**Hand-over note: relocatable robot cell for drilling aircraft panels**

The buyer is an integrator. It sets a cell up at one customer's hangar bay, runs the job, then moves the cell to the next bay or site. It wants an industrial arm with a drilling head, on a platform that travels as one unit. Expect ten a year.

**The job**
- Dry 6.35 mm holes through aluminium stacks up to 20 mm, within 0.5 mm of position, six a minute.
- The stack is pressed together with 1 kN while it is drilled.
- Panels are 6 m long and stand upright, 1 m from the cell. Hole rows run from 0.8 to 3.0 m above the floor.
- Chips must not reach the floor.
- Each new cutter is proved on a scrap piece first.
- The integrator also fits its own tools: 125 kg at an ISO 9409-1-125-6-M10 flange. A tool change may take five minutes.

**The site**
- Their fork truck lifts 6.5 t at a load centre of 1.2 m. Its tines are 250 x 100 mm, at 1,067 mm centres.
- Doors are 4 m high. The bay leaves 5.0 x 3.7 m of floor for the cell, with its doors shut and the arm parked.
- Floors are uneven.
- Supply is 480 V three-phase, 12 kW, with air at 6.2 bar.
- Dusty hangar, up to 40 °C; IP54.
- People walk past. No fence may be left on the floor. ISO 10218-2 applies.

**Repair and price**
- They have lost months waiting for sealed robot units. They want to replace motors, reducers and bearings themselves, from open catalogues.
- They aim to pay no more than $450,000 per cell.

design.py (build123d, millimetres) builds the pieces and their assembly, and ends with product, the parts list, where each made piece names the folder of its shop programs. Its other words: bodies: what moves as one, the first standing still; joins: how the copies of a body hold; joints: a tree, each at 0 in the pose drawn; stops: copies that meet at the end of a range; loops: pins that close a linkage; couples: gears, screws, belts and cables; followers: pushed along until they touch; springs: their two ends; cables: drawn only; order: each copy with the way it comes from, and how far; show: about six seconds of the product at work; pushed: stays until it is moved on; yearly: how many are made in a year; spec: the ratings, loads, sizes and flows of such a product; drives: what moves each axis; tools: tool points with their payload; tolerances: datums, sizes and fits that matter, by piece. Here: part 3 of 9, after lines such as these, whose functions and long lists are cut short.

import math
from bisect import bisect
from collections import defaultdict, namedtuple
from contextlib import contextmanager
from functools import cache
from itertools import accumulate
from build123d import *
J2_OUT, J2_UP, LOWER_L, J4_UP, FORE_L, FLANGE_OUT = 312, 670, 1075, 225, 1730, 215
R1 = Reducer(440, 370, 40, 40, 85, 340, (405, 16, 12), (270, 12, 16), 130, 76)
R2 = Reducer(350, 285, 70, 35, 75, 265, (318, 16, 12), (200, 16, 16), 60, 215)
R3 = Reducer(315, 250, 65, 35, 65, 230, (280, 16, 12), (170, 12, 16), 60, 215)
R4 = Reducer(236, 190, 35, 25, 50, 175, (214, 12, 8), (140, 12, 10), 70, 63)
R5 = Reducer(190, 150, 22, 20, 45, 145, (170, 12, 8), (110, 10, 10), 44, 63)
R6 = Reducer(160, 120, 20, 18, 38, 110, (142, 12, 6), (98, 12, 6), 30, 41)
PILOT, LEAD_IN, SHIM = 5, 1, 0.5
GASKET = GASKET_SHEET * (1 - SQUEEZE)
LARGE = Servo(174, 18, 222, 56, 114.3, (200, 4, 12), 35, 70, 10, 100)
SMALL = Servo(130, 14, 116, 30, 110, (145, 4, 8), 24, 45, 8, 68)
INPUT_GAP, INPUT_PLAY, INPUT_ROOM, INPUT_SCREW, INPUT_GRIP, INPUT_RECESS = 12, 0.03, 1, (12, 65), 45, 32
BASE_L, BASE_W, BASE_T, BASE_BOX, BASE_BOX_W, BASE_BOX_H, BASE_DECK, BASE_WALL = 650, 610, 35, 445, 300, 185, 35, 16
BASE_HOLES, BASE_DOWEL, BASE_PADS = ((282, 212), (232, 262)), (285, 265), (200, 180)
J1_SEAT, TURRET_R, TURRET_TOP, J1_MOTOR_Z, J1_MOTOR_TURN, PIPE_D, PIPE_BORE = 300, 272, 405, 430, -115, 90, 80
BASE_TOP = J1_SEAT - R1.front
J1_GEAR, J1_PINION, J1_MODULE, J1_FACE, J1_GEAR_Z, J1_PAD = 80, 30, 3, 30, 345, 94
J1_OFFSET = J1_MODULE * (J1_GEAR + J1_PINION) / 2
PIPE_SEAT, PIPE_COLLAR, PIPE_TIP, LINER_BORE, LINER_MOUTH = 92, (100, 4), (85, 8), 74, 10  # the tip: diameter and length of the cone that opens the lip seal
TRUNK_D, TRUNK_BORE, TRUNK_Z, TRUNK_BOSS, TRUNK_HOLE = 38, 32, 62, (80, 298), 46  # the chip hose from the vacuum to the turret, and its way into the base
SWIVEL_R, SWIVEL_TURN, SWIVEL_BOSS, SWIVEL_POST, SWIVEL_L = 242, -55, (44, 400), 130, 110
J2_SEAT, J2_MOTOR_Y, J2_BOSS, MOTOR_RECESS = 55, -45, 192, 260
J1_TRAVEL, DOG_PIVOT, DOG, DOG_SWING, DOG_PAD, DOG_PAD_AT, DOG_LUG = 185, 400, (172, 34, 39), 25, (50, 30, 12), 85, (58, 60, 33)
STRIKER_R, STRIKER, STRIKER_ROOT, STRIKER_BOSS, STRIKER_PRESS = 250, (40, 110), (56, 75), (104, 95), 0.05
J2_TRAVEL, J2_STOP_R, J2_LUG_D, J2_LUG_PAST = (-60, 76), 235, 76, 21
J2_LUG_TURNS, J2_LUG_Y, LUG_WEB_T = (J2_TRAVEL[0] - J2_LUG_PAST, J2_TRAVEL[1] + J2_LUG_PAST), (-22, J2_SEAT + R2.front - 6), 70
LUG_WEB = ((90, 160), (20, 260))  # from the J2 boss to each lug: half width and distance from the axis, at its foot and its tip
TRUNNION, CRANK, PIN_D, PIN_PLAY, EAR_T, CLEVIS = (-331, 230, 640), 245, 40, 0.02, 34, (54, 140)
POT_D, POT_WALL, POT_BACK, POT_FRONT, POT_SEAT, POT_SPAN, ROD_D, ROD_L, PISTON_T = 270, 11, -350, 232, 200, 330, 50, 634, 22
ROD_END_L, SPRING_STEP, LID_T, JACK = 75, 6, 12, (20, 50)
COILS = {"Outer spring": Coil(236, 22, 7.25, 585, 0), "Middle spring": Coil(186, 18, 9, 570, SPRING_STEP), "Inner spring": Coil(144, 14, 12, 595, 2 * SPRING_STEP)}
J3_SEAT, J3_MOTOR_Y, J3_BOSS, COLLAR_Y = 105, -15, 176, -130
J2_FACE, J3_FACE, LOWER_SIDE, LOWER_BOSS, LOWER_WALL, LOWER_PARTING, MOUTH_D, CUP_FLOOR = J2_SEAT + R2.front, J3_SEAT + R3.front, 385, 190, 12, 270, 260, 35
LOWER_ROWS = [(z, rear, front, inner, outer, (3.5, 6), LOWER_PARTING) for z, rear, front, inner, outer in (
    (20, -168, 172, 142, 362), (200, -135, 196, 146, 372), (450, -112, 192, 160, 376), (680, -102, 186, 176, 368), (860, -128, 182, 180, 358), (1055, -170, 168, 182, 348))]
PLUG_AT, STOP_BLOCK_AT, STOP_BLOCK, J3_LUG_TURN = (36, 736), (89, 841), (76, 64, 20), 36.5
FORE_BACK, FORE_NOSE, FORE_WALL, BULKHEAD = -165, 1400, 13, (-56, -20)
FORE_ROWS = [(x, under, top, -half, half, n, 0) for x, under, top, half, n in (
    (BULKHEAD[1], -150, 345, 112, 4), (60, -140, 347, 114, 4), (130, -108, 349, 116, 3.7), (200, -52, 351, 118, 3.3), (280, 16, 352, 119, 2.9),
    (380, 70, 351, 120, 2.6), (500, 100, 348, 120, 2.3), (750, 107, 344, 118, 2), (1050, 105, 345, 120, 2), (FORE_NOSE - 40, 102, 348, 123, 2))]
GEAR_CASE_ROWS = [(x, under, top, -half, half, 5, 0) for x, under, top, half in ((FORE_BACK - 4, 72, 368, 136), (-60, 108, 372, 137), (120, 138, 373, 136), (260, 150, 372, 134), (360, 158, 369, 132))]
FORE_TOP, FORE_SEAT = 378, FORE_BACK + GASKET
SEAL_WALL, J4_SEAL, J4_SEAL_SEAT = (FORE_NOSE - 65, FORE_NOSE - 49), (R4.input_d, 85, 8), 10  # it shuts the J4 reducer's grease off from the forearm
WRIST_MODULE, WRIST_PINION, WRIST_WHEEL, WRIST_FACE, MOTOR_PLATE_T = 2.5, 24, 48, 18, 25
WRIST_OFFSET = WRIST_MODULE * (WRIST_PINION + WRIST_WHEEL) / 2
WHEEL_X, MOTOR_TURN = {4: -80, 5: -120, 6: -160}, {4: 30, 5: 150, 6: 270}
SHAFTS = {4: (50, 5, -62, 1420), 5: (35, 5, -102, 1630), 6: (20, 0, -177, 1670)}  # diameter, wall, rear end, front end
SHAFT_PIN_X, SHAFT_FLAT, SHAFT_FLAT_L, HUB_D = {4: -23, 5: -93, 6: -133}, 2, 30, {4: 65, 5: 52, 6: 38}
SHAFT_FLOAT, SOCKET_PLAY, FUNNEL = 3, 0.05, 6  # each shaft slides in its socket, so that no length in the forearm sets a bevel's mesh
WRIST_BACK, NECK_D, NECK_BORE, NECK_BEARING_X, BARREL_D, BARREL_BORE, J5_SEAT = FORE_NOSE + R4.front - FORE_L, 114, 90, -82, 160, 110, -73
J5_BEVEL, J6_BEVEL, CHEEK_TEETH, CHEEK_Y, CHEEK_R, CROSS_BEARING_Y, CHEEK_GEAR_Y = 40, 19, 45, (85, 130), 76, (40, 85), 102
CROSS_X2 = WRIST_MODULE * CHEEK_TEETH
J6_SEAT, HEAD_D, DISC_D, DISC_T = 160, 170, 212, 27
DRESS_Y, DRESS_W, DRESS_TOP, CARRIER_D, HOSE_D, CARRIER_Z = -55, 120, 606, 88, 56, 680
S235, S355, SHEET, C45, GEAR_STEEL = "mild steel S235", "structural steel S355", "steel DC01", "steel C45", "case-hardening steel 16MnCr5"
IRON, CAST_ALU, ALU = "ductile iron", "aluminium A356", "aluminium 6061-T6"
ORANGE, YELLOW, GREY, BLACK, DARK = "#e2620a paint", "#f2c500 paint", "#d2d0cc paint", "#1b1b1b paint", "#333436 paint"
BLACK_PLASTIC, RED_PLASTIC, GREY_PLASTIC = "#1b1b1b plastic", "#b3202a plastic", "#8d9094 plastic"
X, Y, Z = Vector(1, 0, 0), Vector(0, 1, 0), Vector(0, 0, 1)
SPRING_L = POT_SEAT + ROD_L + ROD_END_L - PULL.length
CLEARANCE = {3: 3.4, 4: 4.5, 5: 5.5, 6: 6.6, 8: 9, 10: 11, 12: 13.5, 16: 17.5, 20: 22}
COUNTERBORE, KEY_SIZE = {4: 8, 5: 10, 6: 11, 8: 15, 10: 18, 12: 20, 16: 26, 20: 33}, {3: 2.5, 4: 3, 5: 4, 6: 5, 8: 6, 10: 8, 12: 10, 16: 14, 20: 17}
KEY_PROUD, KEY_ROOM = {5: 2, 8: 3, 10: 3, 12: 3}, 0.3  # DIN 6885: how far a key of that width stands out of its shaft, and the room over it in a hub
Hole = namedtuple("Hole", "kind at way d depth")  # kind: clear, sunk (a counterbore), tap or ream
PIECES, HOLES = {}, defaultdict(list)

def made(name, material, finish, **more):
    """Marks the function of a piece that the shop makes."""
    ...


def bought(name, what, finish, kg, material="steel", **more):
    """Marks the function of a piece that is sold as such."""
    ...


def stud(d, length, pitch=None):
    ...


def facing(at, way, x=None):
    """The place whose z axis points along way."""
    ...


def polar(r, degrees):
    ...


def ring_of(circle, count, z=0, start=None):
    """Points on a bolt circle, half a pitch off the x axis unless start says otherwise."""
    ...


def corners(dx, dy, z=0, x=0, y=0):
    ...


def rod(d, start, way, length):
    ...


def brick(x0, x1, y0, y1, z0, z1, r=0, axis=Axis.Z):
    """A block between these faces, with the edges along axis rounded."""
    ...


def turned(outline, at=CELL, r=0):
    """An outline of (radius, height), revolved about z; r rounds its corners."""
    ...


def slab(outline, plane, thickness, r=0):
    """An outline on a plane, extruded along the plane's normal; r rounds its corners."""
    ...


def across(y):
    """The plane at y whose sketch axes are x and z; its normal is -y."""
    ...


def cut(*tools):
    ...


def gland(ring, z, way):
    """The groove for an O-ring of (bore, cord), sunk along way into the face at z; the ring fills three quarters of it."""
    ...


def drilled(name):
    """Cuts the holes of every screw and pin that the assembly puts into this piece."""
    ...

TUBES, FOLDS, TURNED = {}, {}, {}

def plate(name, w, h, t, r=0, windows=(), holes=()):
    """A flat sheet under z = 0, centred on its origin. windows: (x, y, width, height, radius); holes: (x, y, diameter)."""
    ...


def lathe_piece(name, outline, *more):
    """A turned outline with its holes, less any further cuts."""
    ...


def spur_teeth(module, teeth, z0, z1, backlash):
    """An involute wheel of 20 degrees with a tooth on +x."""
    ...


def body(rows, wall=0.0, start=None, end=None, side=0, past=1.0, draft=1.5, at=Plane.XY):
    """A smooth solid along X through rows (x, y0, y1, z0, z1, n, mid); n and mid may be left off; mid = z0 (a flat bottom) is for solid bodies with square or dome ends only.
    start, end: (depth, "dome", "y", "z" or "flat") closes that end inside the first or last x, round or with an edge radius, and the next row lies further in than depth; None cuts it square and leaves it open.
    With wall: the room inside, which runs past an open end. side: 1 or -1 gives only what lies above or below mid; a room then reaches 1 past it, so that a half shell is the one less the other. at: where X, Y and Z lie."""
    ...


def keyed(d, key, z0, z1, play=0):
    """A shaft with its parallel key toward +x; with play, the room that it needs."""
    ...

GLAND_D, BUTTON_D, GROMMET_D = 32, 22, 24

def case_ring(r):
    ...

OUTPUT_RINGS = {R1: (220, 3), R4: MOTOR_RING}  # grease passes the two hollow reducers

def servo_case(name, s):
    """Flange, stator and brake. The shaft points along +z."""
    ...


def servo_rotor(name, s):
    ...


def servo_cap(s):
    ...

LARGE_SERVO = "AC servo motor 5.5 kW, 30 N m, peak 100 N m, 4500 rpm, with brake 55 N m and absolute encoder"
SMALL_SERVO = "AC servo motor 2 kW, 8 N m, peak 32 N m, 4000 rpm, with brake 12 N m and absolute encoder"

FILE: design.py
@bought("Large encoder", LARGE_SERVO, RED_PLASTIC, 0.8, "PA6-GF30")
def make_large_encoder():
    return servo_cap(LARGE)


@bought("Wrist motor", SMALL_SERVO, BLACK, 7)
def make_wrist_motor():
    return servo_case("Wrist motor", SMALL)


@bought("Wrist rotor", SMALL_SERVO, "steel", 2.4)
def make_wrist_rotor():
    return servo_rotor("Wrist rotor", SMALL)


@bought("Wrist encoder", SMALL_SERVO, RED_PLASTIC, 0.4, "PA6-GF30")
def make_wrist_encoder():
    return servo_cap(SMALL)


def main_bearing(r, play):
    rim, rib = r.output / 2 + play, 0.44 * r.output + play
    return [(rim, 2 - r.back), (rim, -r.back / 2 - play), (rib, -r.back / 2 - play), (rib, play), (rim, play), (rim, r.flange + 4)]


PILOT_PLAY, RING_PRESS, CUP_PRESS, STEM_PRESS = 0.08, 0.02, 0.035, 0.015  # on a reducer's pilots; N6 seats of ball and of needle bearings; m5 stems


def reducer_case(name, r):
    pilot = (r.spigot - PILOT_PLAY) / 2
    with BuildPart() as part:
        add(turned([(r.output / 2 + 0.05, -r.back), (pilot - LEAD_IN, -r.back), (pilot, LEAD_IN - r.back), (pilot, 0), (r.d / 2, 0), (r.d / 2, r.flange),
                    (r.output / 2 + 3, r.flange), (r.output / 2 + 3, r.flange + 4), *[(x + 0.05, z) for x, z in main_bearing(r, 0)[:0:-1]]]))
        cut(gland(case_ring(r), 0, 1))
        drilled(name)
    return part.part


def reducer_output(name, r, hollow=0):
    """The carrier with its cranks and cycloid discs. hollow: the bore that runs right through."""
    seat, pilot = r.input_d / 2 + 0.05, (r.output - PILOT_PLAY) / 2
    line = [(x - PILOT_PLAY / 2, z + 0.05 * (0, -1, -1, 1, 1, 0)[k]) for k, (x, z) in enumerate(main_bearing(r, 0))]
    with BuildPart() as part:
        add(turned([*line, (pilot, r.front - LEAD_IN), (pilot - LEAD_IN, r.front), (hollow / 2, r.front), (hollow / 2, r.front - 8), (seat, r.front - 8),
                    (seat, 10.1), (seat + 4, 10.1), (seat + 4, -0.1), (seat, -0.1), (seat, 2 - r.back)]))
        if hollow:
            cut(gland(OUTPUT_RINGS[r], r.front, -1))
        drilled(name)
    return part.part


def reducer_input(name, r, tail, *socket):
    """The input gear: tail is where it ends behind the seat, socket the room for what drives it."""
    with BuildPart() as part:
        add([rod(r.input_d, (0, 0, tail), Z, r.front - 8.5 - tail), rod(r.input_d + 8, (0, 0, 0), Z, 10)])
        cut(*socket)
        drilled(name)
    return part.part


def input_gear(name, r, flange):
    """An input gear that its motor carries, clear of the reducer's bore; it seats on the shaft's end. flange: where the motor's face lies behind the seat."""
    tail, floor, nose = flange + INPUT_GAP, flange + LARGE.shaft_l, r.front - 8.5
    rim, bore = r.input_d / 2 - INPUT_ROOM, LARGE.shaft + INPUT_PLAY
    with BuildPart() as part:
        add(turned([(0, tail + LEAD_IN), (bore / 2, tail + LEAD_IN), (bore / 2 + LEAD_IN, tail), (rim, tail), (rim, nose - LEAD_IN), (rim - LEAD_IN, nose), (0, nose)]))
        cut(keyed(bore, LARGE.key, tail, floor, KEY_ROOM), rod(INPUT_RECESS, (0, 0, floor + INPUT_GRIP), Z, nose - floor))
        drilled(name)
    return part.part


def flatted(d, z0, z1):
    """A round with the drive shafts' two flats."""
    return rod(d, (0, 0, z0), Z, z1 - z0) & brick(-d, d, SHAFT_FLAT - d / 2, d / 2 - SHAFT_FLAT, z0, z1)


def funnel(d, z, way):
    """Leads a sagging shaft of d into its socket, whose mouth is at z and which runs along way."""
    return turned([(0, z), (d / 2 + 1.5, z), (d / 2 - SHAFT_FLAT, z + way * FUNNEL), (0, z + way * FUNNEL)])


REDUCERS = {k: f"{kind}cycloidal reducer {r.ratio}:1, {rated} N m, peak {peak} N m, with main bearings and seals" for k, r, kind, rated, peak in (
    (1, R1, "hollow ", 4500, 11000), (2, R2, "", 6000, 15000), (3, R3, "", 4900, 12000), (4, R4, "hollow ", 900, 2200), (5, R5, "", 900, 2200), (6, R6, "", 410, 1030))}
J1_TAIL, J1_GEAR_SCREWS, J1_BORE = J1_SEAT - J1_GEAR_Z - PILOT, (115, 8, 6), 100
J5_STEM, J6_STEM, STEM_FLOOR, CROSS_D = 25, 16, {5: 15, 6: 10}, 20


@bought("J1 reducer case", REDUCERS[1], BLACK, 30)
def make_j1_reducer_case():
    return reducer_case("J1 reducer case", R1)


@bought("J1 reducer output", REDUCERS[1], "steel", 48)
def make_j1_reducer_output():
    return reducer_output("J1 reducer output", R1, J1_BORE)


@bought("J1 reducer input", REDUCERS[1], "steel", 5)
def make_j1_reducer_input():
    return reducer_input("J1 reducer input", R1, J1_TAIL, rod(J1_BORE, (0, 0, J1_TAIL), Z, 200))


@bought("J2 reducer case", REDUCERS[2], BLACK, 18)
def make_j2_reducer_case():
    return reducer_case("J2 reducer case", R2)


@bought("J2 reducer output", REDUCERS[2], "steel", 42)
def make_j2_reducer_output():
    return reducer_output("J2 reducer output", R2)


@bought("J2 reducer input", REDUCERS[2], "steel", 2.5)
def make_j2_reducer_input():
    return input_gear("J2 reducer input", R2, J2_MOTOR_Y - J2_SEAT)


@bought("J3 reducer case", REDUCERS[3], BLACK, 17)
def make_j3_reducer_case():
    return reducer_case("J3 reducer case", R3)


@bought("J3 reducer output", REDUCERS[3], "steel", 34)
def make_j3_reducer_output():
    return reducer_output("J3 reducer output", R3)


@bought("J3 reducer input", REDUCERS[3], "steel", 2.6)
def make_j3_reducer_input():
    return input_gear("J3 reducer input", R3, J3_MOTOR_Y - J3_SEAT)


@bought("J4 reducer case", REDUCERS[4], BLACK, 5.5)
def make_j4_reducer_case():
    return reducer_case("J4 reducer case", R4)


@bought("J4 reducer output", REDUCERS[4], "steel", 10)
def make_j4_reducer_output():
    return reducer_output("J4 reducer output", R4, 42)


@bought("J4 reducer input", REDUCERS[4], "steel", 1.2)
def make_j4_reducer_input():
    d, end = SHAFTS[4][0], SHAFTS[4][3] - FORE_NOSE
    flats, tail, r = end - SHAFT_FLAT_L + SHAFT_FLOAT, SEAL_WALL[0] + 1 - FORE_NOSE, R4.input_d / 2  # its hardened tail is the track of the J4 seal
    mouth = turned([(0, tail), (d / 2 + 6, tail), (d / 2 + 0.5, tail + 2 * FUNNEL), (d / 2 + 0.5, flats), (d / 2 - SHAFT_FLAT - 0.5, flats + FUNNEL), (0, flats + FUNNEL)])
    lead_in = turned([(r - 1.5, tail), (r + 1, tail), (r + 1, tail + 5)])
    return reducer_input("J4 reducer input", R4, tail, mouth + flatted(d + SOCKET_PLAY, flats, end + SHAFT_FLOAT) + rod(SHAFT_SEALS[5][1], (0, 0, 0), Z, R4.front), lead_in)


@bought("J5 reducer case", REDUCERS[5], BLACK, 3)
def make_j5_reducer_case():
    return reducer_case("J5 reducer case", R5)


@bought("J5 reducer output", REDUCERS[5], "steel", 7)
def make_j5_reducer_output():
    return reducer_output("J5 reducer output", R5)


@bought("J5 reducer input", REDUCERS[5], "steel", 0.5)
def make_j5_reducer_input():
    return reducer_input("J5 reducer input", R5, -R5.back, flatted(J5_STEM, -R5.back, STEM_FLOOR[5]))


@bought("J6 reducer case", REDUCERS[6], BLACK, 2.2)
def make_j6_reducer_case():
    return reducer_case("J6 reducer case", R6)


@bought("J6 reducer output", REDUCERS[6], "steel", 3.9)
def make_j6_reducer_output():
    return reducer_output("J6 reducer output", R6)


@bought("J6 reducer input", REDUCERS[6], "steel", 0.2)
def make_j6_reducer_input():
    return reducer_input("J6 reducer input", R6, -R6.back, flatted(J6_STEM, -R6.back, STEM_FLOOR[6]))


# ================================================================ castings
# Each has a skin, the rooms that cores form, and cuts: faces and bores that the mill takes down to size.
ON_X, ON_Y = Rot(0, 90, 0), Rot(-90, 0, 0)
Cut = namedtuple("Cut", "at way d depth rough")  # a round face or bore from at, along way; rough: the hole that is cast in it
MOTOR_AT = (*polar(J1_OFFSET, J1_MOTOR_TURN), J1_MOTOR_Z)
J2_AXIS = Vector(J2_OUT, 0, J2_UP)
EAR_Y = (TRUNNION[1] - POT_SPAN / 2 - 1 - EAR_T, TRUNNION[1] + POT_SPAN / 2 + 1)
PIN_FLANGE_D, PIN_FLANGE_T, PIN_SCREWS, BUSH_D, BUSH_L = 84, 10, (64, 4, 8), 50, 28
MOTOR_PLACES = {k: (J4_UP + WRIST_OFFSET * math.sin(math.radians(a)), WRIST_OFFSET * math.cos(math.radians(a))) for k, a in MOTOR_TURN.items()}  # (z, y)
PINION_ROOM, WHEEL_ROOM, SHAFT_BEARING = 76, 138, (65, 100, 18)
BEARING_X = BULKHEAD[0] + 6
SMALL_BEARING, TAIL_BEARING = (20, 47, 14), (20, 42, 12)
SMALL_SEAT = SMALL_BEARING[1] - RING_PRESS
SPIGOT_L, STOCK, RECESS, PORT = 24, 3, 8, 8
PORTS = defaultdict(list)


def ports(name, points, way, depth, plugged=False):
    """Through holes by which the mill holds a casting."""
    for p in points:
        hole = Hole("tap" if plugged else "clear", tuple(Vector(p) - way * 6), way, PORT, depth + 11)
        HOLES[name].append(hole)
        PORTS[name].append(hole)


def cavity(r, at, way, gap=2):
    """The core for a reducer's case: stock where the spigot fits, and relieved behind."""
    return rod(r.spigot - 2 * STOCK, Vector(at) - way * 40, way, 40 + SPIGOT_L) + rod(r.spigot + 2, Vector(at) + way * SPIGOT_L, way, r.back + gap - SPIGOT_L)


def spigot(r, at, way):
    return Cut(at, way, r.spigot, min(SPIGOT_L, r.back) + 1, r.spigot - 2 * STOCK)


def casting(name, skin_shape, rooms, cuts):
    with BuildPart() as part:
        add(skin_shape)
        if rooms:
            cut(*rooms)
        for c in cuts:
            cut(rod(c.d, c.at, c.way, c.depth))
        drilled(name)
    return part.part


# The faces of the two cast lugs that the stop dog swings against, with y up
DOG_LUGS = [Pos(-DOG_PIVOT, 0, BASE_BOX_H + DOG_LUG[2] / 2) * Rot(0, 0, s * DOG_SWING) * facing((DOG_PAD_AT, s * (DOG[1] / 2 + DOG_PAD[2]), 0), Y * -s, X * s) for s in (-1, 1)]


@cache
def base_skin():
    cone = R1.output / 2 + 42
    with BuildPart() as part:
        with BuildSketch():
            RectangleRounded(BASE_L, BASE_W, 30)
        extrude(amount=BASE_T - 4, taper=2)
        add(turned([(0, 5), (292, 5), (284, 50), (cone + 4, BASE_TOP - 22), (cone, BASE_TOP + PILOT), (0, BASE_TOP + PILOT)], r=4))
        with BuildSketch():
            with Locations((-(BASE_BOX + 150) / 2, 0)):
                RectangleRounded(BASE_BOX - 150 + 12, BASE_BOX_W, 16)
        extrude(amount=BASE_BOX_H, taper=1.5)
        with BuildSketch(Plane.XY.offset(10)):
            with Locations(*[(x, y) for dx, dy in (*BASE_HOLES, BASE_DOWEL) for x, y, _ in corners(2 * dx, 2 * dy)]):
                Circle(30)
        extrude(amount=BASE_T - 10, taper=5)
        add([place * brick(-DOG_LUG[0] / 2, DOG_LUG[0] / 2, -DOG_LUG[2] / 2 - 8, DOG_LUG[2] / 2, -DOG_LUG[1], 0, 4, Axis.Y) for place in DOG_LUGS])
        add(rod(TRUNK_BOSS[0], (0, TRUNK_BOSS[1], TRUNK_Z), -Y, 50))
        cut(brick(-BASE_BOX - 20, -BASE_BOX, -BASE_W, BASE_W, -1, BASE_TOP))
        cut(brick(-BASE_L, BASE_L, -BASE_PADS[1], BASE_PADS[1], -1, STOCK), brick(-BASE_PADS[0], BASE_PADS[0], -BASE_W, BASE_W, -1, STOCK))  # it stands on four pads
    return part.part


@cache
def base_rooms():
    under, half = BASE_TOP - BASE_DECK, BASE_BOX_W / 2 - 28
    return [turned([(0, -40), (292 - BASE_WALL - 4, -40), (292 - BASE_WALL - 4, 4), (284 - BASE_WALL - 2, 50), (208, under), (0, under)], r=6)
            + brick(-BASE_BOX - 40, -150, -half, half, 26, BASE_BOX_H - 26, 14, Axis.X) + rod(TRUNK_HOLE, (0, 200, TRUNK_Z), Y, 140),
            turned([(0, BASE_TOP - RECESS), (97, BASE_TOP - RECESS), (100, BASE_TOP + 20), (0, BASE_TOP + 20)])]


BASE_CUTS = [Cut((0, 0, BASE_TOP + PILOT), -Z, R1.output, PILOT, 194), Cut((0, 0, BASE_TOP - RECESS), -Z, PIPE_SEAT, BASE_DECK - RECESS + 1, 0)]
ports("Arm base", ring_of(150, 4, BASE_TOP - BASE_DECK), Z, BASE_DECK - RECESS, True)


@made("Arm base", IRON, DARK)
def make_arm_base():
    return casting("Arm base", base_skin(), base_rooms(), BASE_CUTS)


ALONG_Z = Plane((0, 0, 0), x_dir=Z, z_dir=Y)
PEDESTAL = [(J1_SEAT + 20, 62, 250, -118, 48, 4, -20), (420, 72, 345, -104, 46, 4, -20), (520, 110, 430, -90, 44, 4, -20), (J2_UP - 20, 150, 478, -78, 42, 4, -20)]


@cache
def turret_skin():
    x, y, z = TRUNNION
    ear = [(x - 48, z + 50), (x + 42, z + 50), (x + 120, z - 150), (x + 300, J1_SEAT + 75), (x + 300, J1_SEAT + 14), (x + 60, J1_SEAT + 14), (x - 30, J1_SEAT + 90), (x - 62, z - 30)]
    web = [*LUG_WEB, *[(-half, high) for half, high in reversed(LUG_WEB)]]
    with BuildPart() as part:
        add(turned([(0, J1_SEAT), (TURRET_R, J1_SEAT), (TURRET_R, J1_SEAT + 30), (232, J1_SEAT + 40), (222, J1_SEAT + 62), (165, TURRET_TOP), (0, TURRET_TOP)], r=5))
        add(body(PEDESTAL, at=ALONG_Z))
        add(turned([(0, -112), (MOTOR_RECESS / 2 + 18, -112), (J2_BOSS, -25), (J2_BOSS, J2_SEAT), (0, J2_SEAT)], Pos(J2_AXIS) * ON_Y, 5))
        add(Pos(*MOTOR_AT[:2]) * Rot(0, 0, J1_MOTOR_TURN) * brick(-J1_PAD, J1_PAD, -J1_PAD, J1_PAD, J1_SEAT + 12, J1_MOTOR_Z, 22))
        add([rod(STRIKER_BOSS[0], (STRIKER_R, 0, J1_SEAT), Z, STRIKER_BOSS[1]), rod(SWIVEL_BOSS[0], (*polar(SWIVEL_R, SWIVEL_TURN), SWIVEL_BOSS[1]), -Z, SWIVEL_BOSS[1] - J1_SEAT - 10)])
        for near in EAR_Y:
            add(slab(ear, across(near), -EAR_T, 32))
        add(slab([(x + 70, J1_SEAT + 10), (x + 305, J1_SEAT + 10), (x + 305, J1_SEAT + 48), (x + 40, J1_SEAT + 48)], across(EAR_Y[0] + 5), EAR_Y[0] - EAR_Y[1] - EAR_T + 10, 8))
        cut(brick(J2_OUT - 300, J2_OUT + 300, J2_SEAT, J2_SEAT + 100, TURRET_TOP + 15, J2_UP + 300))
        for angle in J2_LUG_TURNS:
            lug = Pos(J2_AXIS) * Rot(0, angle, 0)
            add([lug * slab(web, across(J2_LUG_Y[0]), -LUG_WEB_T), lug * rod(J2_LUG_D, (0, J2_LUG_Y[0], J2_STOP_R), Y, J2_LUG_Y[1] - J2_LUG_Y[0])])
    return part.part


GEAR_ROOM_D, GEAR_ROOM_TOP, J1_SEAL = J1_MODULE * (J1_GEAR + 2) + 16, J1_GEAR_Z + J1_FACE + 12, (PIPE_D, 110, 12)


@cache
def turret_rooms():
    with BuildPart() as pedestal:
        add(body(PEDESTAL, 22, at=ALONG_Z))
        cut(rod(2 * J2_BOSS - 30, J2_AXIS - Y * 150, Y, 300), turned([(0, J1_SEAT), (225, J1_SEAT), (205, J1_SEAT + 68), (155, TURRET_TOP + 4), (0, TURRET_TOP + 4)]))
        cut(rod(STRIKER_BOSS[0] - 4, (STRIKER_R, 0, J1_SEAT), Z, STRIKER_BOSS[1] - 2))
        add(rod(70, (225, -150, 448), Y, 240))  # the core's two windows
    return [pedestal.part, rod(GEAR_ROOM_D, (0, 0, J1_SEAT - 40), Z, GEAR_ROOM_TOP - J1_SEAT + 40) + rod(108, (*MOTOR_AT[:2], J1_GEAR_Z - 4), Z, 140),
            cavity(R1, (0, 0, J1_SEAT), Z, 1), rod(PIPE_D + 6, (0, 0, J1_SEAT), Z, 140), rod(MOTOR_RECESS, J2_AXIS + Y * J2_MOTOR_Y, -Y, 110),
            rod(STRIKER_ROOT[0] - 2 * STOCK, (STRIKER_R, 0, J1_SEAT + STRIKER_ROOT[1] + STOCK), -Z, STRIKER_ROOT[1] + 40),
            cavity(R2, J2_AXIS + Y * J2_SEAT, -Y), rod(LARGE.pilot - 2 * STOCK, J2_AXIS, -Y, 80)]


TURRET_CUTS = [spigot(R1, (0, 0, J1_SEAT), Z), Cut((0, 0, GEAR_ROOM_TOP), Z, J1_SEAL[1], J1_SEAL[2], PIPE_D + 6), Cut(MOTOR_AT, -Z, LARGE.pilot, PILOT, 108),
               spigot(R2, J2_AXIS + Y * J2_SEAT, -Y), Cut(J2_AXIS + Y * (J2_SEAT - R2.back - 2), -Y, LARGE.pilot, 32, LARGE.pilot - 2 * STOCK),
               Cut((TRUNNION[0], EAR_Y[0], TRUNNION[2]), Y, PIN_D, EAR_T + 1, 0), Cut((TRUNNION[0], EAR_Y[1] + EAR_T, TRUNNION[2]), -Y, PIN_D, EAR_T + 1, 0),
               Cut((STRIKER_R, 0, J1_SEAT), Z, *STRIKER_ROOT, STRIKER_ROOT[0] - 2 * STOCK)]
ports("Turret", [(*polar(TURRET_R - 18, a), J1_SEAT) for a in (50, 200, 315)], Z, 36)
ports("Turret", [(*polar(110, 75), TURRET_TOP)], -Z, TURRET_TOP - GEAR_ROOM_TOP, True)
ports("Turret", [J2_AXIS + Vector(x, J2_MOTOR_Y, 0) for x in (-112, 112)], Y, J2_SEAT - R2.back - 2 - J2_MOTOR_Y, True)


@made("Turret", IRON, YELLOW)
def make_turret():
    return casting("Turret", turret_skin(), turret_rooms(), TURRET_CUTS)


def cup(face, wall):
    """A boss of the lower arm about y, domed toward its mouth; with a wall, the room inside it."""
    r = LOWER_BOSS - wall
    if wall:
        return [(0, face + CUP_FLOOR), (r - 12, face + CUP_FLOOR), (r, face + CUP_FLOOR + 14), (r, LOWER_SIDE - 78), (r - 14, LOWER_SIDE - 42), (MOUTH_D / 2 + 4, LOWER_SIDE - 22), (MOUTH_D / 2, LOWER_SIDE - 16), (MOUTH_D / 2, LOWER_SIDE + 45), (0, LOWER_SIDE + 45)]
    return [(0, face - PILOT), (r - 14, face - PILOT), (r - 3, face + 10), (r, LOWER_PARTING), (r - 2, LOWER_SIDE - 66), (r - 14, LOWER_SIDE - 26), (r - 34, LOWER_SIDE), (0, LOWER_SIDE)]


STOP_PADS = ((STOP_BLOCK_AT[0], J3_FACE, STOP_BLOCK_AT[1]), (0, J2_FACE, J2_STOP_R))


LOWER_BOSS_AT = (40, 0, 565)  # a low boss for a cable clamp


@cache
def lower_arm_skin():
    slot, wide = CLEVIS
    with BuildPart() as part:
        add(body(LOWER_ROWS, at=ALONG_Z))
        add([turned(cup(face, 0), Pos(0, 0, z) * ON_Y, 6) for face, z in ((J2_FACE, 0), (J3_FACE, LOWER_L))])
        add(slab([(-CRANK - 50, -52), (-CRANK - 50, 52), (-140, 92), (-140, -92)], across(TRUNNION[1] - wide / 2), -wide, 44))  # the balancer's clevis
        add([Pos(x, 0, z) * brick(-46, 46, face, face + 55, -40, 40, 10, Axis.Y) for x, face, z in STOP_PADS])
        add(turned([(0, J3_FACE - 4), (30, J3_FACE - 4), (40, J3_FACE + 14), (0, J3_FACE + 14)], Pos(PLUG_AT[0], 0, PLUG_AT[1]) * ON_Y))
        add(turned([(0, 165), (18, 165), (24, 177), (0, 177)], Pos(LOWER_BOSS_AT) * ON_Y))
    return part.part


WINDOW_Y = LOWER_SIDE - 82  # the tube opens into the bosses as far as this


@cache
def lower_arm_rooms():
    slot = CLEVIS[0]
    with BuildPart() as room:
        add(body([(z, rear, front, max(inner, 176), min(outer, 362), (3.5, 6.5), mid) for z, rear, front, inner, outer, _, mid in LOWER_ROWS], LOWER_WALL, at=ALONG_Z))
        cut(*[turned([(0, 0), (LOWER_BOSS - 20, 0), (LOWER_BOSS - 20, WINDOW_Y), (LOWER_BOSS - 12, WINDOW_Y), (LOWER_BOSS - 12, LOWER_SIDE), (0, LOWER_SIDE)], Pos(0, 0, z) * ON_Y) for z in (0, LOWER_L)])
        add([turned(cup(face, 15), Pos(0, 0, z) * ON_Y) for face, z in ((J2_FACE, 0), (J3_FACE, LOWER_L))])
        add(rod(36, (PLUG_AT[0], J3_FACE - 40, PLUG_AT[1]), Y, 80))
    return [room.part, brick(-CRANK - 90, -LOWER_BOSS - 3, TRUNNION[1] - slot / 2, TRUNNION[1] + slot / 2, -120, 120),
            *[rod(110, (0, face + RECESS, z), -Y, 30) for face, z in ((J2_FACE, 0), (J3_FACE, LOWER_L))]]


LOWER_CUTS = [Cut((0, J2_FACE - PILOT, 0), Y, R2.output, PILOT, 110), Cut((0, J3_FACE - PILOT, LOWER_L), Y, R3.output, PILOT, 110),
              Cut((-CRANK, TRUNNION[1] + CLEVIS[1] / 2, 0), -Y, PIN_D, CLEVIS[1], 0)]
ports("Lower arm", [(x, face + RECESS, z) for face, z in ((J2_FACE, 0), (J3_FACE, LOWER_L)) for x in (-35, 35)], Y, CUP_FLOOR - RECESS)


@made("Lower arm", IRON, YELLOW)
def make_lower_arm():
    return casting("Lower arm", lower_arm_skin(), lower_arm_rooms(), LOWER_CUTS)


ALONG_X = Plane((0, 0, 0), x_dir=X, z_dir=-Y)
J4_AXIS = Vector(0, 0, J4_UP)
DRESS_PADS, GEAR_CASE_WALL, J3_WEB = (-10, 300), 16, 34
ELBOW_PADS, FORE_BOSS_AT = ((-42, 24), (-8, 12), (30, 10)), (305, -116, 96)  # sling and zeroing pads: angle, height; a boss for a cable clamp
SIDE_PAD = (292, 372, -144, -110, 190, 290)  # on the gear case's cheek
J3_LUG = polar(math.hypot(STOP_BLOCK_AT[0], LOWER_L - STOP_BLOCK_AT[1]), J3_LUG_TURN)


@cache
def forearm_skin():
    with BuildPart() as part:
        add(body(FORE_ROWS, at=ALONG_X))
        add(body(GEAR_CASE_ROWS, end=(45, "flat"), at=ALONG_X))
        add(turned([(0, COLLAR_Y), (MOTOR_RECESS / 2 + 19, COLLAR_Y), (MOTOR_RECESS / 2 + 26, -72), (J3_BOSS - 2, -20), (J3_BOSS, 0), (J3_BOSS - 3, J3_SEAT), (0, J3_SEAT)], ON_Y, 4))
        add(turned([(0, FORE_NOSE - 62), (116, FORE_NOSE - 62), (128, FORE_NOSE - 50), (128, FORE_NOSE), (0, FORE_NOSE)], Pos(J4_AXIS) * ON_X, 3))
        add(turned([(0, 60), (72, 60), (68, J3_FACE - 6), (0, J3_FACE - 6)], Pos(J3_LUG[0], 0, J3_LUG[1]) * ON_Y, 6))  # the J3 stop's lug
        add([Rot(0, a, 0) * brick(-32, 32, -22, 70, -J3_BOSS - grow, -J3_BOSS + 30, 9, Axis.Y) for a, grow in ELBOW_PADS])
        add([turned([(0, 0), (15, 0), (21, 22), (0, 22)], Pos(FORE_BOSS_AT) * ON_Y), brick(*SIDE_PAD, 9, Axis.Y)])
        add([Pos(x, DRESS_Y) * brick(-32, 32, -50, 50, FORE_TOP - 30, FORE_TOP, 12) for x in DRESS_PADS])
        cut(brick(FORE_BACK - 50, FORE_SEAT, -200, 200, 66, 400))
    return part.part


@cache
def forearm_rooms():
    ring = lambda r: rod(2 * r, (0, -200, 0), Y, 400)
    with BuildPart() as tube:
        add([body(FORE_ROWS, FORE_WALL, past=-2, at=ALONG_X), body(GEAR_CASE_ROWS, GEAR_CASE_WALL, end=(45, "flat"), at=ALONG_X)])
        cut(ring(J3_BOSS - 12), brick(FORE_NOSE - 75, FORE_NOSE, -200, 200, 0, 400), *[brick(*span, -200, 200, -200, 400) for span in (BULKHEAD, (FORE_BACK - 20, FORE_BACK + 26))])
        cut(*[Pos(x, DRESS_Y) * brick(-26, 26, -44, 44, FORE_TOP - 32, FORE_TOP, 12) for x in DRESS_PADS])
        add([rod(R4.spigot - 2 * STOCK, J4_AXIS + X * (FORE_NOSE - 90), X, 150), rod(SHAFT_BEARING[1] - 12, J4_AXIS + X * (BULKHEAD[0] - 5), X, 70)])
        cut(turned([(J4_SEAL[1] / 2 - STOCK, SEAL_WALL[0]), (R4.d / 2, SEAL_WALL[0]), (R4.d / 2, SEAL_WALL[1]), (J4_SEAL[1] / 2 - STOCK, SEAL_WALL[1])], Pos(J4_AXIS) * ON_X))
        add([rod(WHEEL_ROOM, J4_AXIS + X * BULKHEAD[0], -X, 160), rod(100, (J3_LUG[0], 60, J3_LUG[1]), Y, J3_FACE - 84)])
        add([rod(PINION_ROOM, (WHEEL_X[k] + WRIST_FACE + 6, y, z), -X, WHEEL_X[k] + WRIST_FACE + 6 - BULKHEAD[0] + 160) for k, (z, y) in MOTOR_PLACES.items()])
    return [tube.part, rod(MOTOR_RECESS, (0, J3_MOTOR_Y, 0), -Y, 170), cavity(R3, (0, J3_SEAT, 0), -Y, J3_SEAT - R3.back - J3_MOTOR_Y - J3_WEB), rod(LARGE.pilot - 2 * STOCK, (0, J3_SEAT, 0), -Y, 160)]


FORE_CUTS = [Cut((0, J3_FACE, 0), -Y, R3.d + 12, J3_FACE - J3_SEAT, R3.spigot - 2 * STOCK), spigot(R3, (0, J3_SEAT, 0), -Y),
             Cut((0, J3_MOTOR_Y + J3_WEB, 0), -Y, LARGE.pilot, J3_WEB + 4, LARGE.pilot - 2 * STOCK), Cut(J4_AXIS + X * FORE_NOSE, -X, R4.spigot, R4.back + 12, R4.spigot - 2 * STOCK),
             Cut(J4_AXIS + X * BULKHEAD[0], X, SHAFT_BEARING[1] - RING_PRESS, 6 + SHAFT_BEARING[2], SHAFT_BEARING[1] - 12),
             Cut(J4_AXIS + X * SEAL_WALL[1], -X, J4_SEAL[1], J4_SEAL_SEAT, J4_SEAL[1] - 2 * STOCK)]
for up in (Z, -Z):
    ports("Forearm", [J4_AXIS + X * (FORE_NOSE - R4.back - 6) + up * 128], -up, 128 - R4.spigot / 2 + STOCK + 2, True)
ports("Forearm", [(x, J3_MOTOR_Y, 0) for x in (-112, 112)], Y, J3_WEB, True)
for x, way, deep in ((BULKHEAD[0], X, BULKHEAD[1] - BULKHEAD[0] + 2), (SEAL_WALL[1], -X, SEAL_WALL[1] - SEAL_WALL[0])):
    ports("Forearm", [(x, y, J4_UP + z) for y, z, _ in ring_of(120, 6, start=0)], way, deep, True)


@made("Forearm", CAST_ALU, YELLOW)
def make_forearm():
    return casting("Forearm", forearm_skin(), forearm_rooms(), FORE_CUTS)

WRIST_FLANGE, BARREL_Y, NECK_FIT, NECK_COLLAR, NECK_SLEEVE_BORE, SLEEVE_NOSE, SLEEVE_RELIEF = 32, (J5_SEAT, CHEEK_Y[0] - 2), 120, (98, 6), 72, 9, (82.4, 2.5)
CHEEK_SEAL, SEAL_WASHER_T = (62, 4), 0.5


@cache
def wrist_skin():
    with BuildPart() as part:
        add(turned([(0, WRIST_BACK - PILOT), (R4.output / 2 + 7, WRIST_BACK - PILOT), (R4.output / 2 + 7, WRIST_BACK + WRIST_FLANGE), (NECK_D / 2 + 8, WRIST_BACK + 55), (NECK_D / 2, WRIST_BACK + 90), (NECK_D / 2, -40), (0, -40)], ON_X, 3))
        add(turned([(0, J5_SEAT), (R5.d / 2 + 1, J5_SEAT), (R5.d / 2 + 1, -42), (BARREL_D / 2, -32), (BARREL_D / 2, 42), (62, 62), (42, 66), (40, BARREL_Y[1]), (0, BARREL_Y[1])], ON_Y, 3))
    return part.part


@cache
def wrist_rooms():
    return [rod(NECK_BORE - STOCK, (WRIST_BACK - 45, 0, 0), X, NECK_FIT + 45) + rod(NECK_BORE + 2, (WRIST_BACK + NECK_FIT, 0, 0), X, -20 - WRIST_BACK - NECK_FIT) + rod(BARREL_BORE, (0, J5_SEAT - 40, 0), Y, 72 - J5_SEAT)]


WRIST_CUTS = [Cut((WRIST_BACK - PILOT, 0, 0), X, R4.output, PILOT, NECK_BORE - STOCK), Cut((WRIST_BACK, 0, 0), X, NECK_BORE, NECK_FIT + 1, NECK_BORE - STOCK),
              Cut((0, J5_SEAT, 0), Y, R5.spigot, R5.back + 1, BARREL_BORE), Cut((0, BARREL_Y[1], 0), -Y, SMALL_SEAT, BARREL_Y[1] - CROSS_BEARING_Y[0], 0), Cut((0, CROSS_BEARING_Y[0], 0), -Y, 42, 10, 0),
              Cut((WRIST_BACK, 0, 0), X, *NECK_COLLAR, NECK_BORE - STOCK), Cut((0, BARREL_Y[1], 0), -Y, *CHEEK_SEAL, SMALL_BEARING[1]),
              Cut((0, BARREL_Y[1], 0), -Y, SMALL_BEARING[1] + 1, BARREL_Y[1] - CROSS_BEARING_Y[0] - SMALL_BEARING[2], SMALL_BEARING[1])]
ports("Wrist housing", [(BARREL_D / 2, y, 0) for y in (-22, 22)], -X, (BARREL_D - BARREL_BORE) / 2, True)
ports("Wrist housing", [(0, 64, z) for z in (-47, 47)], -Y, 32, True)


@made("Wrist housing", IRON, YELLOW)
def make_wrist_housing():
    return casting("Wrist housing", wrist_skin(), wrist_rooms(), WRIST_CUTS)


J5_FACE, CHEEK_ROOM_R, CHEEK_COVER_T = J5_SEAT - R5.front, 62, 5


def oval(r, y0, y1):
    """The outline of the head's gear cheek, from y0 to y1."""
    with BuildPart() as part:
        with BuildSketch(across(y0)):
            with Locations((CROSS_X2 / 2, 0)):
                SlotCenterToCenter(CROSS_X2, 2 * r)
        extrude(amount=y0 - y1)
    return part.part


@cache
def head_skin():
    bridge = [(83, -13), (99, -37), (132, -HEAD_D / 2), (J6_SEAT, -HEAD_D / 2), (J6_SEAT, HEAD_D / 2), (132, HEAD_D / 2), (99, 37), (83, 13)]  # clears the neck at both ends of J5
    with BuildPart() as part:
        add(slab(bridge, across(J5_FACE - 10), J5_FACE - 10 - CHEEK_Y[0] - 10) & brick(0, J6_SEAT, J5_FACE - 22, CHEEK_Y[0] + 25, -HEAD_D / 2, HEAD_D / 2, 55, Axis.X))
        cut(rod(R5.d + 10, (0, -30, 0), -Y, -28 - J5_FACE))
        add(rod(R5.output + 3, (0, J5_FACE, 0), -Y, 10))
        add(turned([(0, J5_FACE - 2), (DISC_D / 2, J5_FACE - 2), (DISC_D / 2, J5_FACE - 14), (DISC_D / 2 - 22, J5_FACE - DISC_T), (0, J5_FACE - DISC_T)], ON_Y, 3))
        add(slab([(30, -82), (J6_SEAT - 4, -48), (J6_SEAT - 4, 48), (30, 82)], across(J5_FACE - 2), 21, 12))
        add(oval(CHEEK_R, *CHEEK_Y))
        cut(rod(R6.d + 6, (J6_SEAT, 0, 0), X, 60))
    return part.part


@cache
def head_rooms():
    return [oval(CHEEK_ROOM_R, CHEEK_GEAR_Y - 2, CHEEK_Y[1] + 30)]


HEAD_CUTS = [Cut((J6_SEAT, 0, 0), -X, R6.spigot, R6.back + 1, 0), Cut((J6_SEAT - R6.back - 1, 0, 0), -X, 46, J6_SEAT - R6.back - 1 - CROSS_X2, 0),
             Cut((0, CHEEK_GEAR_Y - 2, 0), -Y, SMALL_SEAT, CHEEK_GEAR_Y - 2 - CHEEK_Y[0], 0),
             Cut((CROSS_X2, CHEEK_GEAR_Y - 2, 0), -Y, SMALL_SEAT, CHEEK_GEAR_Y - 2 - CROSS_BEARING_Y[0], 0), Cut((CROSS_X2, CROSS_BEARING_Y[0], 0), -Y, 42, CROSS_BEARING_Y[0], 0)]
ports("Wrist head", [(-66, J5_FACE - 2, z) for z in (-66, 66)], -Y, 22)
for up in (Z, -Z):
    ports("Wrist head", [X * (J6_SEAT - R6.back - 3) + up * HEAD_D / 2], -up, (HEAD_D - R6.output) / 2, True)


@made("Wrist head", IRON, YELLOW)
def make_wrist_head():
    return casting("Wrist head", head_skin(), head_rooms(), HEAD_CUTS)


POT_RIM_D, POT_SCREWS, POT_BORE = 296, (272, 8, 10), POT_D - 2 * POT_WALL


@cache
def pot_skin():
    with BuildPart() as part:
        add(turned([(0, POT_BACK), (POT_RIM_D / 2, POT_BACK), (POT_RIM_D / 2, POT_BACK + 30), (POT_D / 2, POT_BACK + 48), (POT_D / 2, POT_SEAT - 8), (POT_D / 2 - 22, POT_SEAT + 18), (52, POT_SEAT + 22), (46, POT_FRONT), (0, POT_FRONT)], ON_X, 5))
        add([turned([(0, POT_D / 2 - 22), (58, POT_D / 2 - 22), (46, POT_SPAN / 2), (0, POT_SPAN / 2)], Rot(a, 0, 0)) for a in (-90, 90)])
    return part.part


@cache
def pot_rooms():
    return [turned([(0, POT_BACK - 60), (POT_BORE / 2, POT_BACK - 60), (POT_BORE / 2, POT_SEAT - 5), (POT_BORE / 2 - 5, POT_SEAT), (24, POT_SEAT), (24, POT_FRONT + 50), (0, POT_FRONT + 50)], ON_X)]


POT_CUTS = [Cut((POT_FRONT, 0, 0), -X, ROD_D + 10, POT_FRONT - POT_SEAT, 48)] + [Cut((0, s * POT_SPAN / 2, 0), Y * -s, BUSH_D - CUP_PRESS, BUSH_L + 2, 0) for s in (-1, 1)]
ports("Balancer pot", [(POT_SEAT + 22, y, z) for y, z, _ in ring_of(152, 4)], -X, 22)


@made("Balancer pot", IRON, YELLOW)
def make_balancer_pot():
    return casting("Balancer pot", pot_skin(), pot_rooms(), POT_CUTS)


# ================================================================ turned pieces of the arm
def bush(bore, d, length):
    return turned([(bore / 2, 0), (d / 2 - 0.5, 0), (d / 2, 0.5), (d / 2, length - 0.5), (d / 2 - 0.5, length), (bore / 2, length)])


def pin_outline(length):
    r = (PIN_D - PIN_PLAY) / 2
    return [(0, -length), (r - LEAD_IN, -length), (r, LEAD_IN - length), (r, 0), (PIN_FLANGE_D / 2, 0), (PIN_FLANGE_D / 2, PIN_FLANGE_T - 1), (PIN_FLANGE_D / 2 - 1, PIN_FLANGE_T), (0, PIN_FLANGE_T)]


@made("Trunnion pin", "alloy steel 42CrMo4", "blackened steel")
def make_trunnion_pin():
    return lathe_piece("Trunnion pin", pin_outline(EAR_T + BUSH_L))


@made("Crank pin", "alloy steel 42CrMo4", "blackened steel")
def make_crank_pin():
    length, centre = CLEVIS[1] - 2, 3  # the centre hole stays in
    return lathe_piece("Crank pin", pin_outline(length), turned([(0, -length), (centre * math.tan(math.radians(30)), -length), (0, centre - length)]))


@bought("Trunnion bearing", "sealed needle roller bearing 40 x 50 x 28", "steel", 0.13)
def make_trunnion_bearing():
    return bush(PIN_D + 0.04, BUSH_D, BUSH_L)


@bought("Rod bush", "sintered bronze bush 50 x 60 x 32", "bronze", 0.22, "sintered bronze")
def make_rod_bush():
    return bush(ROD_D + 0.08, ROD_D + 10.045, POT_FRONT - POT_SEAT)


@made("Balancer rod", "hardened shaft steel", "chrome")
def make_balancer_rod():
    with BuildPart() as part:
        Cylinder(ROD_D / 2, ROD_L, align=(Align.CENTER, Align.CENTER, Align.MIN))
        drilled("Balancer rod")
    return part.part


@made("Spring plate", C45, "blackened steel")
def make_spring_plate():
    bore, sunk = CLEARANCE[20] / 2, COUNTERBORE[20] / 2
    pilots = [p for c in COILS.values() for r in [c.d / 2 - c.wire - 1] for p in ((r, c.raised), (r, c.raised + SPRING_STEP - 1), (r - 1, c.raised + SPRING_STEP))]
    return lathe_piece("Spring plate", [(bore, 8 - PISTON_T), (sunk, 8 - PISTON_T), (sunk, -PISTON_T), (POT_BORE / 2 - 5, -PISTON_T), (POT_BORE / 2 - 3, 2 - PISTON_T), (POT_BORE / 2 - 3, 0),
                                        *pilots, (ROD_D / 2 + 0.1, len(COILS) * SPRING_STEP), (ROD_D / 2 + 0.1, 0), (bore, 0)])


def coil(name):
    d, wire, _, _, raised = COILS[name]
    return turned([(d / 2 - wire, 0), (d / 2, 0), (d / 2, SPRING_L - raised), (d / 2 - wire, SPRING_L - raised)])


@made("Outer spring", "spring steel", "blackened steel")
def make_outer_spring():
    return coil("Outer spring")


@made("Middle spring", "spring steel", "blackened steel")
def make_middle_spring():
    return coil("Middle spring")


@made("Inner spring", "spring steel", "blackened steel")
def make_inner_spring():
    return coil("Inner spring")


@bought("Rod end", "rod end with roller bearing 40, male thread M24 with thread lock", "blackened steel", 2.6, threads=stud(24, 36))
def make_rod_end():
    with BuildPart() as part:
        add([rod(88, (0, -25, ROD_END_L), Y, 50), rod(46, (0, 0, 0), Z, ROD_END_L - 30), rod(24, (0, 0, 0), -Z, 36)])
        cut(rod(PIN_D + 0.04, (0, -25, ROD_END_L), Y, 50))
    return part.part


@made("Balancer lid", S235, YELLOW)
def make_balancer_lid():
    with BuildPart() as part:
        Cylinder(POT_RIM_D / 2, LID_T, align=(Align.CENTER, Align.CENTER, Align.MAX))
        drilled("Balancer lid")
    return part.part


@bought("Jack screw", "jacking screw M20 x 50 with a ball tip and a lock nut", "blackened steel", 0.25, threads=stud(JACK[0], LID_T))
def make_jack_screw():
    """Run in, it takes the springs' load off the crank pin, so that the pin goes in and out by hand. In service it is backed off and locked."""
    d, length = JACK
    with BuildPart() as part:
        add(turned([(0, -LID_T), (d / 2 - 2, -LID_T), (d / 2, 2 - LID_T), (d / 2, length - LID_T), (0, length - LID_T)]))
        for z, tall in ((0, 10), (length - LID_T, 12.5)):
            with BuildSketch(Plane.XY.offset(z)):
                RegularPolygon(0.75 * d, 6, major_radius=False)
            extrude(amount=tall)
    return part.part


COVER_D, COVER_T, COVER_SCREWS, LOOM_HOLE = 304, 4, (284, 6, 6), 70


@made("Arm cover", S235, YELLOW)
def make_arm_cover():
    with BuildPart() as part:
        Cylinder(COVER_D / 2, COVER_T, align=(Align.CENTER, Align.CENTER, Align.MAX))
        Cylinder(LOOM_HOLE / 2, 20, mode=Mode.SUBTRACT)
        drilled("Arm cover")
    return part.part


IN_GROMMET = {"motor": (-13, 0), "tool": (13.5, -4), "air": (7, 18)}


@bought("Loom grommet", "split strain-relief grommet for a hole of 70, with a clamp band, for cables of 26, 22 and 10", "black rubber", 0.1, "rubber")
def make_loom_grommet():
    r = LOOM_HOLE / 2
    with BuildPart() as part:
        add(turned([(0, -COVER_T - 3), (r + 2, -COVER_T - 3), (r + 2, -COVER_T), (r, -COVER_T), (r, 0), (r + 6, 0), (r + 4, 5), (r - 3, 5), (r - 3, 8), (r - 2, 8), (r - 2, 20), (r - 3, 20), (r - 3, 23), (0, 23)]))
        cut(*[rod(LINES[line], (u, -v, -10), Z, 40) for line, (u, v) in IN_GROMMET.items()])
    return part.part


@bought("Core plug", "ribbed rubber plug for a hole of 36", "black rubber", 0.015, "rubber NBR")
def make_core_plug():
    return turned([(0, -12), *[p for z in (-12, -8, -4) for p in ((17, z), (19, z + 3), (17, z + 3))], (17, 0), (21, 0), (20, 2.5), (0, 3)])


@made("Stop block", S235, YELLOW)
def make_stop_block():
    return plate("Stop block", *STOP_BLOCK, 10)


DOG_SCREW, DOG_SHOULDER_L = (25, 20, 24), 40  # shoulder, thread and its length; the dog, ground from plate of 40, swings with 1 mm of end play


@made("Stop dog", S355, "blackened steel")
def make_stop_dog():
    """It bears the drive's peak torque, 52 kN at its tip. From about 100 kN it bends over the pad's edge, takes some 2 kJ, and is then renewed:
    that is the arm at 60 degrees a second, to which the controller's safe speed monitor holds it in the last 20 degrees."""
    length, wide, thick = DOG
    with BuildPart() as part:
        with BuildSketch():
            Circle(wide)
            with Locations((length / 2, 0)):
                RectangleRounded(length, wide, 6)
        extrude(amount=-thick)
        drilled("Stop dog")
    return part.part


@bought("Dog screw", "shoulder screw ISO 7379 25 x 40, M20, with thread lock", "blackened steel", 0.32, threads=stud(*DOG_SCREW[1:]))
def make_dog_screw():
    (d, thread, length), high = DOG_SCREW, DOG_SHOULDER_L
    with BuildPart() as part:
        add(turned([(0, -length), (thread / 2, -length), (thread / 2, 0), (d / 2 - 0.04, 0), (d / 2 - 0.04, high), (18, high), (18, high + 16), (0, high + 16)]))
        with BuildSketch(Plane.XY.offset(high + 16)):
            RegularPolygon(6, 6, major_radius=False)
        extrude(amount=-9, mode=Mode.SUBTRACT)
    return part.part


@bought("Dog buffer", "polyurethane buffer pad 50 x 30 x 12, 95 Shore A, to be bonded on", "#a5522a rubber", 0.022, "rubber PUR")
def make_dog_buffer():
    length, high, thick = DOG_PAD
    return brick(-length / 2, length / 2, -high / 2, high / 2, 0, thick, 3)


@made("Stop pin", "alloy steel 42CrMo4", "blackened steel")
def make_stop_pin():
    """Tempered to 34 HRC, and pressed to the shoulder of its socket: 280 MPa at the drive's peak torque, 530 when the dog bends."""
    (tip, out), (d, deep) = STRIKER, STRIKER_ROOT
    r, length = (d + STRIKER_PRESS) / 2, out + deep
    return lathe_piece("Stop pin", [(0, 0), (tip / 2 - 1, 0), (tip / 2, 1), (tip / 2, 38), (r - 1, 61), (r, 62), (r, length - LEAD_IN), (r - LEAD_IN, length), (0, length)])


PIPE_L = TURRET_TOP + 6 - BASE_TOP + BASE_DECK


@made("Cable pipe", S235, "zinc steel")
def make_cable_pipe():
    """The seal's ground track passes freely through the base; only the wider foot is pressed in, up to its collar."""
    r, seat, foot, (collar, thick), (tip, cone) = PIPE_D / 2, PIPE_SEAT / 2 + 0.04, BASE_DECK - RECESS, PIPE_COLLAR, PIPE_TIP
    return lathe_piece("Cable pipe", [(PIPE_BORE / 2, -thick), (collar / 2, -thick), (collar / 2, 0), (seat, 0), (seat, foot - 2 * LEAD_IN), (seat - 0.5, foot), (r, foot),
                                      (r, PIPE_L - cone - 0.3), (r - 0.3, PIPE_L - cone), (tip / 2, PIPE_L), (PIPE_BORE / 2, PIPE_L)])


@bought("Pipe liner", "push-in cable bushing with a bell mouth, for a bore of 80", BLACK_PLASTIC, 0.04, "PA6")
def make_pipe_liner():
    r, seat = LINER_BORE / 2, PIPE_BORE / 2
    with BuildPart() as part:
        with BuildSketch(Plane.XZ) as half:
            Polygon((r, -25), (seat - 1, -25), (seat, -22), (seat, 0), (r + LINER_MOUTH + 2, 0), (r + LINER_MOUTH + 2, LINER_MOUTH), (r, LINER_MOUTH), align=None)
            fillet(half.vertices().sort_by_distance((r, LINER_MOUTH))[0], LINER_MOUTH)
        revolve(axis=Axis.Z)
    return part.part


def lip_seal(d, outer, h):
    """Its lip faces the grease at z = 0, and is drawn free."""
    r, w = d / 2, (outer - d) / 2
    lip, rim = r - 0.05 * w, outer / 2 + max(0.02 * w, 0.1)
    return turned([(lip, 0), (r + 0.4 * w, 0), (r + 0.4 * w, 2 * h / 3), (r + 0.7 * w, 2 * h / 3), (r + 0.7 * w, 0), (rim, 0), (rim, h), (r + 0.2 * w, h), (lip, h / 4)])


@bought("Pipe seal", "lip seal 90 x 110 x 12", "black rubber", 0.06, "rubber NBR")
def make_pipe_seal():
    return lip_seal(*J1_SEAL)


@bought("J4 seal", "lip seal 70 x 85 x 8", "black rubber", 0.025, "rubber NBR")
def make_j4_seal():
    return lip_seal(*J4_SEAL)


SHAFT_SEALS = {5: (SHAFTS[5][0], 42, 4), 6: (SHAFTS[6][0], SHAFTS[5][0] - 2 * SHAFTS[5][1], 4)}  # they keep the wrist's grease out of the drive tubes


@bought("J5 shaft seal", "lip seal G 35 x 42 x 4", "black rubber", 0.003, "rubber NBR")
def make_j5_shaft_seal():
    return lip_seal(*SHAFT_SEALS[5])


@bought("J6 shaft seal", "lip seal 20 x 25 x 4", "black rubber", 0.001, "rubber NBR")
def make_j6_shaft_seal():
    return lip_seal(*SHAFT_SEALS[6])


LINES = {"motor": 26, "tool": 22, "air": 10, "J1": 14, "J2": 14}  # the two looms, the air line and the cables of two servos
LOOM_CLAMPS = {"Base loom clamp": (95, ("tool", "air", "motor", "J1", "J2")), "Turret loom clamp": (28, ("motor", "air", "tool"))}  # how far the row stands off, and its lines


def clamp_row(name):
    """Where each line lies across a clamp, and the clamp's half width."""
    lines = LOOM_CLAMPS[name][1]
    edges = [0, *accumulate(LINES[line] + 4 for line in lines)]
    return {line: (a + b - edges[-1]) / 2 for line, a, b in zip(lines, edges, edges[1:])}, edges[-1] / 2 + 4


def loom_clamp(name):
    out, (places, half) = LOOM_CLAMPS[name][0], clamp_row(name)
    with BuildPart() as part:
        add([brick(-half - 18, half + 18, -14, 14, 0, 6, 4), brick(-half, half, -4, 4, 0, out), brick(-half, half, -14, 14, out - 19, out + 19, 4, Axis.Y)])
        cut(*[rod(LINES[line], (x, -14, out), Y, 28) for line, x in places.items()])
        drilled(name)
    return part.part


@bought("Base loom clamp", "split strain-relief clamp on a foot, with rubber inserts for cables of 26, 22, 14, 14 and 10", BLACK_PLASTIC, 0.2, "PA6-GF30")
def make_base_loom_clamp():
    return loom_clamp("Base loom clamp")


@bought("Turret loom clamp", "split strain-relief clamp on a foot, with rubber inserts for cables of 26, 22 and 10", BLACK_PLASTIC, 0.12, "PA6-GF30")
def make_turret_loom_clamp():
    return loom_clamp("Turret loom clamp")


@made("Connector plate", S235, DARK)
def make_connector_plate():
    return plate("Connector plate", BASE_BOX_W - 20, BASE_BOX_H - 12, 4, 10, windows=[(x, 0, 40, 84, 4) for x in (-75, 0)], holes=[(78, 30, GROMMET_D)])


@bought("Base connector", "heavy-duty keyed connector with hood, 480 V 80 A power and signal modules", GREY_PLASTIC, 0.7, "aluminium")
def make_base_connector():
    with BuildPart() as part:
        add([brick(-26, 26, -62, 62, 0, 6, 4), brick(-22, 22, -44, 44, 6, 70, 6), rod(40, (0, 0, 70), Z, 24), brick(-19, 19, -41, 41, -20, 0, 4)])
        drilled("Base connector")
    return part.part


@bought("Encoder battery", "encoder backup battery box 6 V", BLACK_PLASTIC, 0.3, "ABS")
def make_encoder_battery():
    with BuildPart() as part:
        add([brick(-42, 42, -22, 22, 0, 4, 4), brick(-26, 26, -22, 22, 4, 60, 4)])
        drilled("Encoder battery")
    return part.part


Gear = namedtuple("Gear", "module teeth z0 z1 key")  # key: (width, reach from the axis) of a keyway toward +x
GEARS, BACKLASH = {}, 0.15


def gear(name, module, teeth, z0, z1, outline, bore=0, key=0):
    """A turned blank whose rim, from z0 to z1, is hobbed; a keyway is broached through the bore."""
    GEARS[name] = Gear(module, teeth, z0, z1, key and (key, bore / 2 + KEY_PROUD[key] + KEY_ROOM))
    TURNED[name] = outline
    with BuildPart() as part:
        add(turned(outline))
        cut(rod(module * (teeth + 4), (0, 0, z0), Z, z1 - z0) - spur_teeth(module, teeth, z0, z1, BACKLASH))
        if key:
            cut(brick(0, GEARS[name].key[1], -key / 2, key / 2, -200, 200))
        drilled(name)
    return part.part


JOURNAL, JOURNAL_ROOM, JOURNAL_PRESS, JOURNAL_L = (25, 32), 22, 0.05, {4: 50, 5: 90}  # the two long pinions run at their far ends on hardened pins in the forearm's bulkhead


def pinion(name, module, teeth, bore, key, hub_d, hub_l, face, journal=False):
    """The hub runs from z = 0; the teeth are at the far end."""
    tip, end, seat = module * (teeth + 2) / 2, hub_l + face, (JOURNAL[1] - CUP_PRESS) / 2
    mouth = [(seat + 0.5, end), (seat, end - 0.5), (seat, end - JOURNAL_ROOM), (bore / 2, end - JOURNAL_ROOM)] if journal else [(bore / 2, end)]
    return gear(name, module, teeth, hub_l, end, [(bore / 2 + 0.5, 0), (hub_d / 2 - 1, 0), (hub_d / 2, 1), (hub_d / 2, hub_l), (tip, hub_l), (tip, end), *mouth, (bore / 2, 0.5)], bore, key)


PINION_GAP, THRUST_BEARING = 9, (CROSS_D, 35, 4)
THRUST_Y = CHEEK_Y[1] + GASKET - THRUST_BEARING[2] - 0.05


@made("J1 pinion", GEAR_STEEL, "steel")
def make_j1_pinion():
    return pinion("J1 pinion", J1_MODULE, J1_PINION, LARGE.shaft, LARGE.key, 62, J1_MOTOR_Z - PINION_GAP - J1_GEAR_Z - J1_FACE - 2, J1_FACE + 3)


@made("J1 gear", GEAR_STEEL, "steel")
def make_j1_gear():
    tip, seat = J1_MODULE * (J1_GEAR + 2) / 2, R1.input_d / 2
    return gear("J1 gear", J1_MODULE, J1_GEAR, 0, J1_FACE, [(seat + 0.5, 0), (tip, 0), (tip, J1_FACE), (J1_BORE / 2, J1_FACE), (J1_BORE / 2, PILOT), (seat, PILOT), (seat, 0.5)])


def wrist_pinion(k):
    return pinion(f"J{k} pinion", WRIST_MODULE, WRIST_PINION, SMALL.shaft, SMALL.key, 44, WHEEL_X[k] - 1 - (FORE_BACK - MOTOR_PLATE_T + PINION_GAP), WRIST_FACE + 2, k in JOURNAL_L)
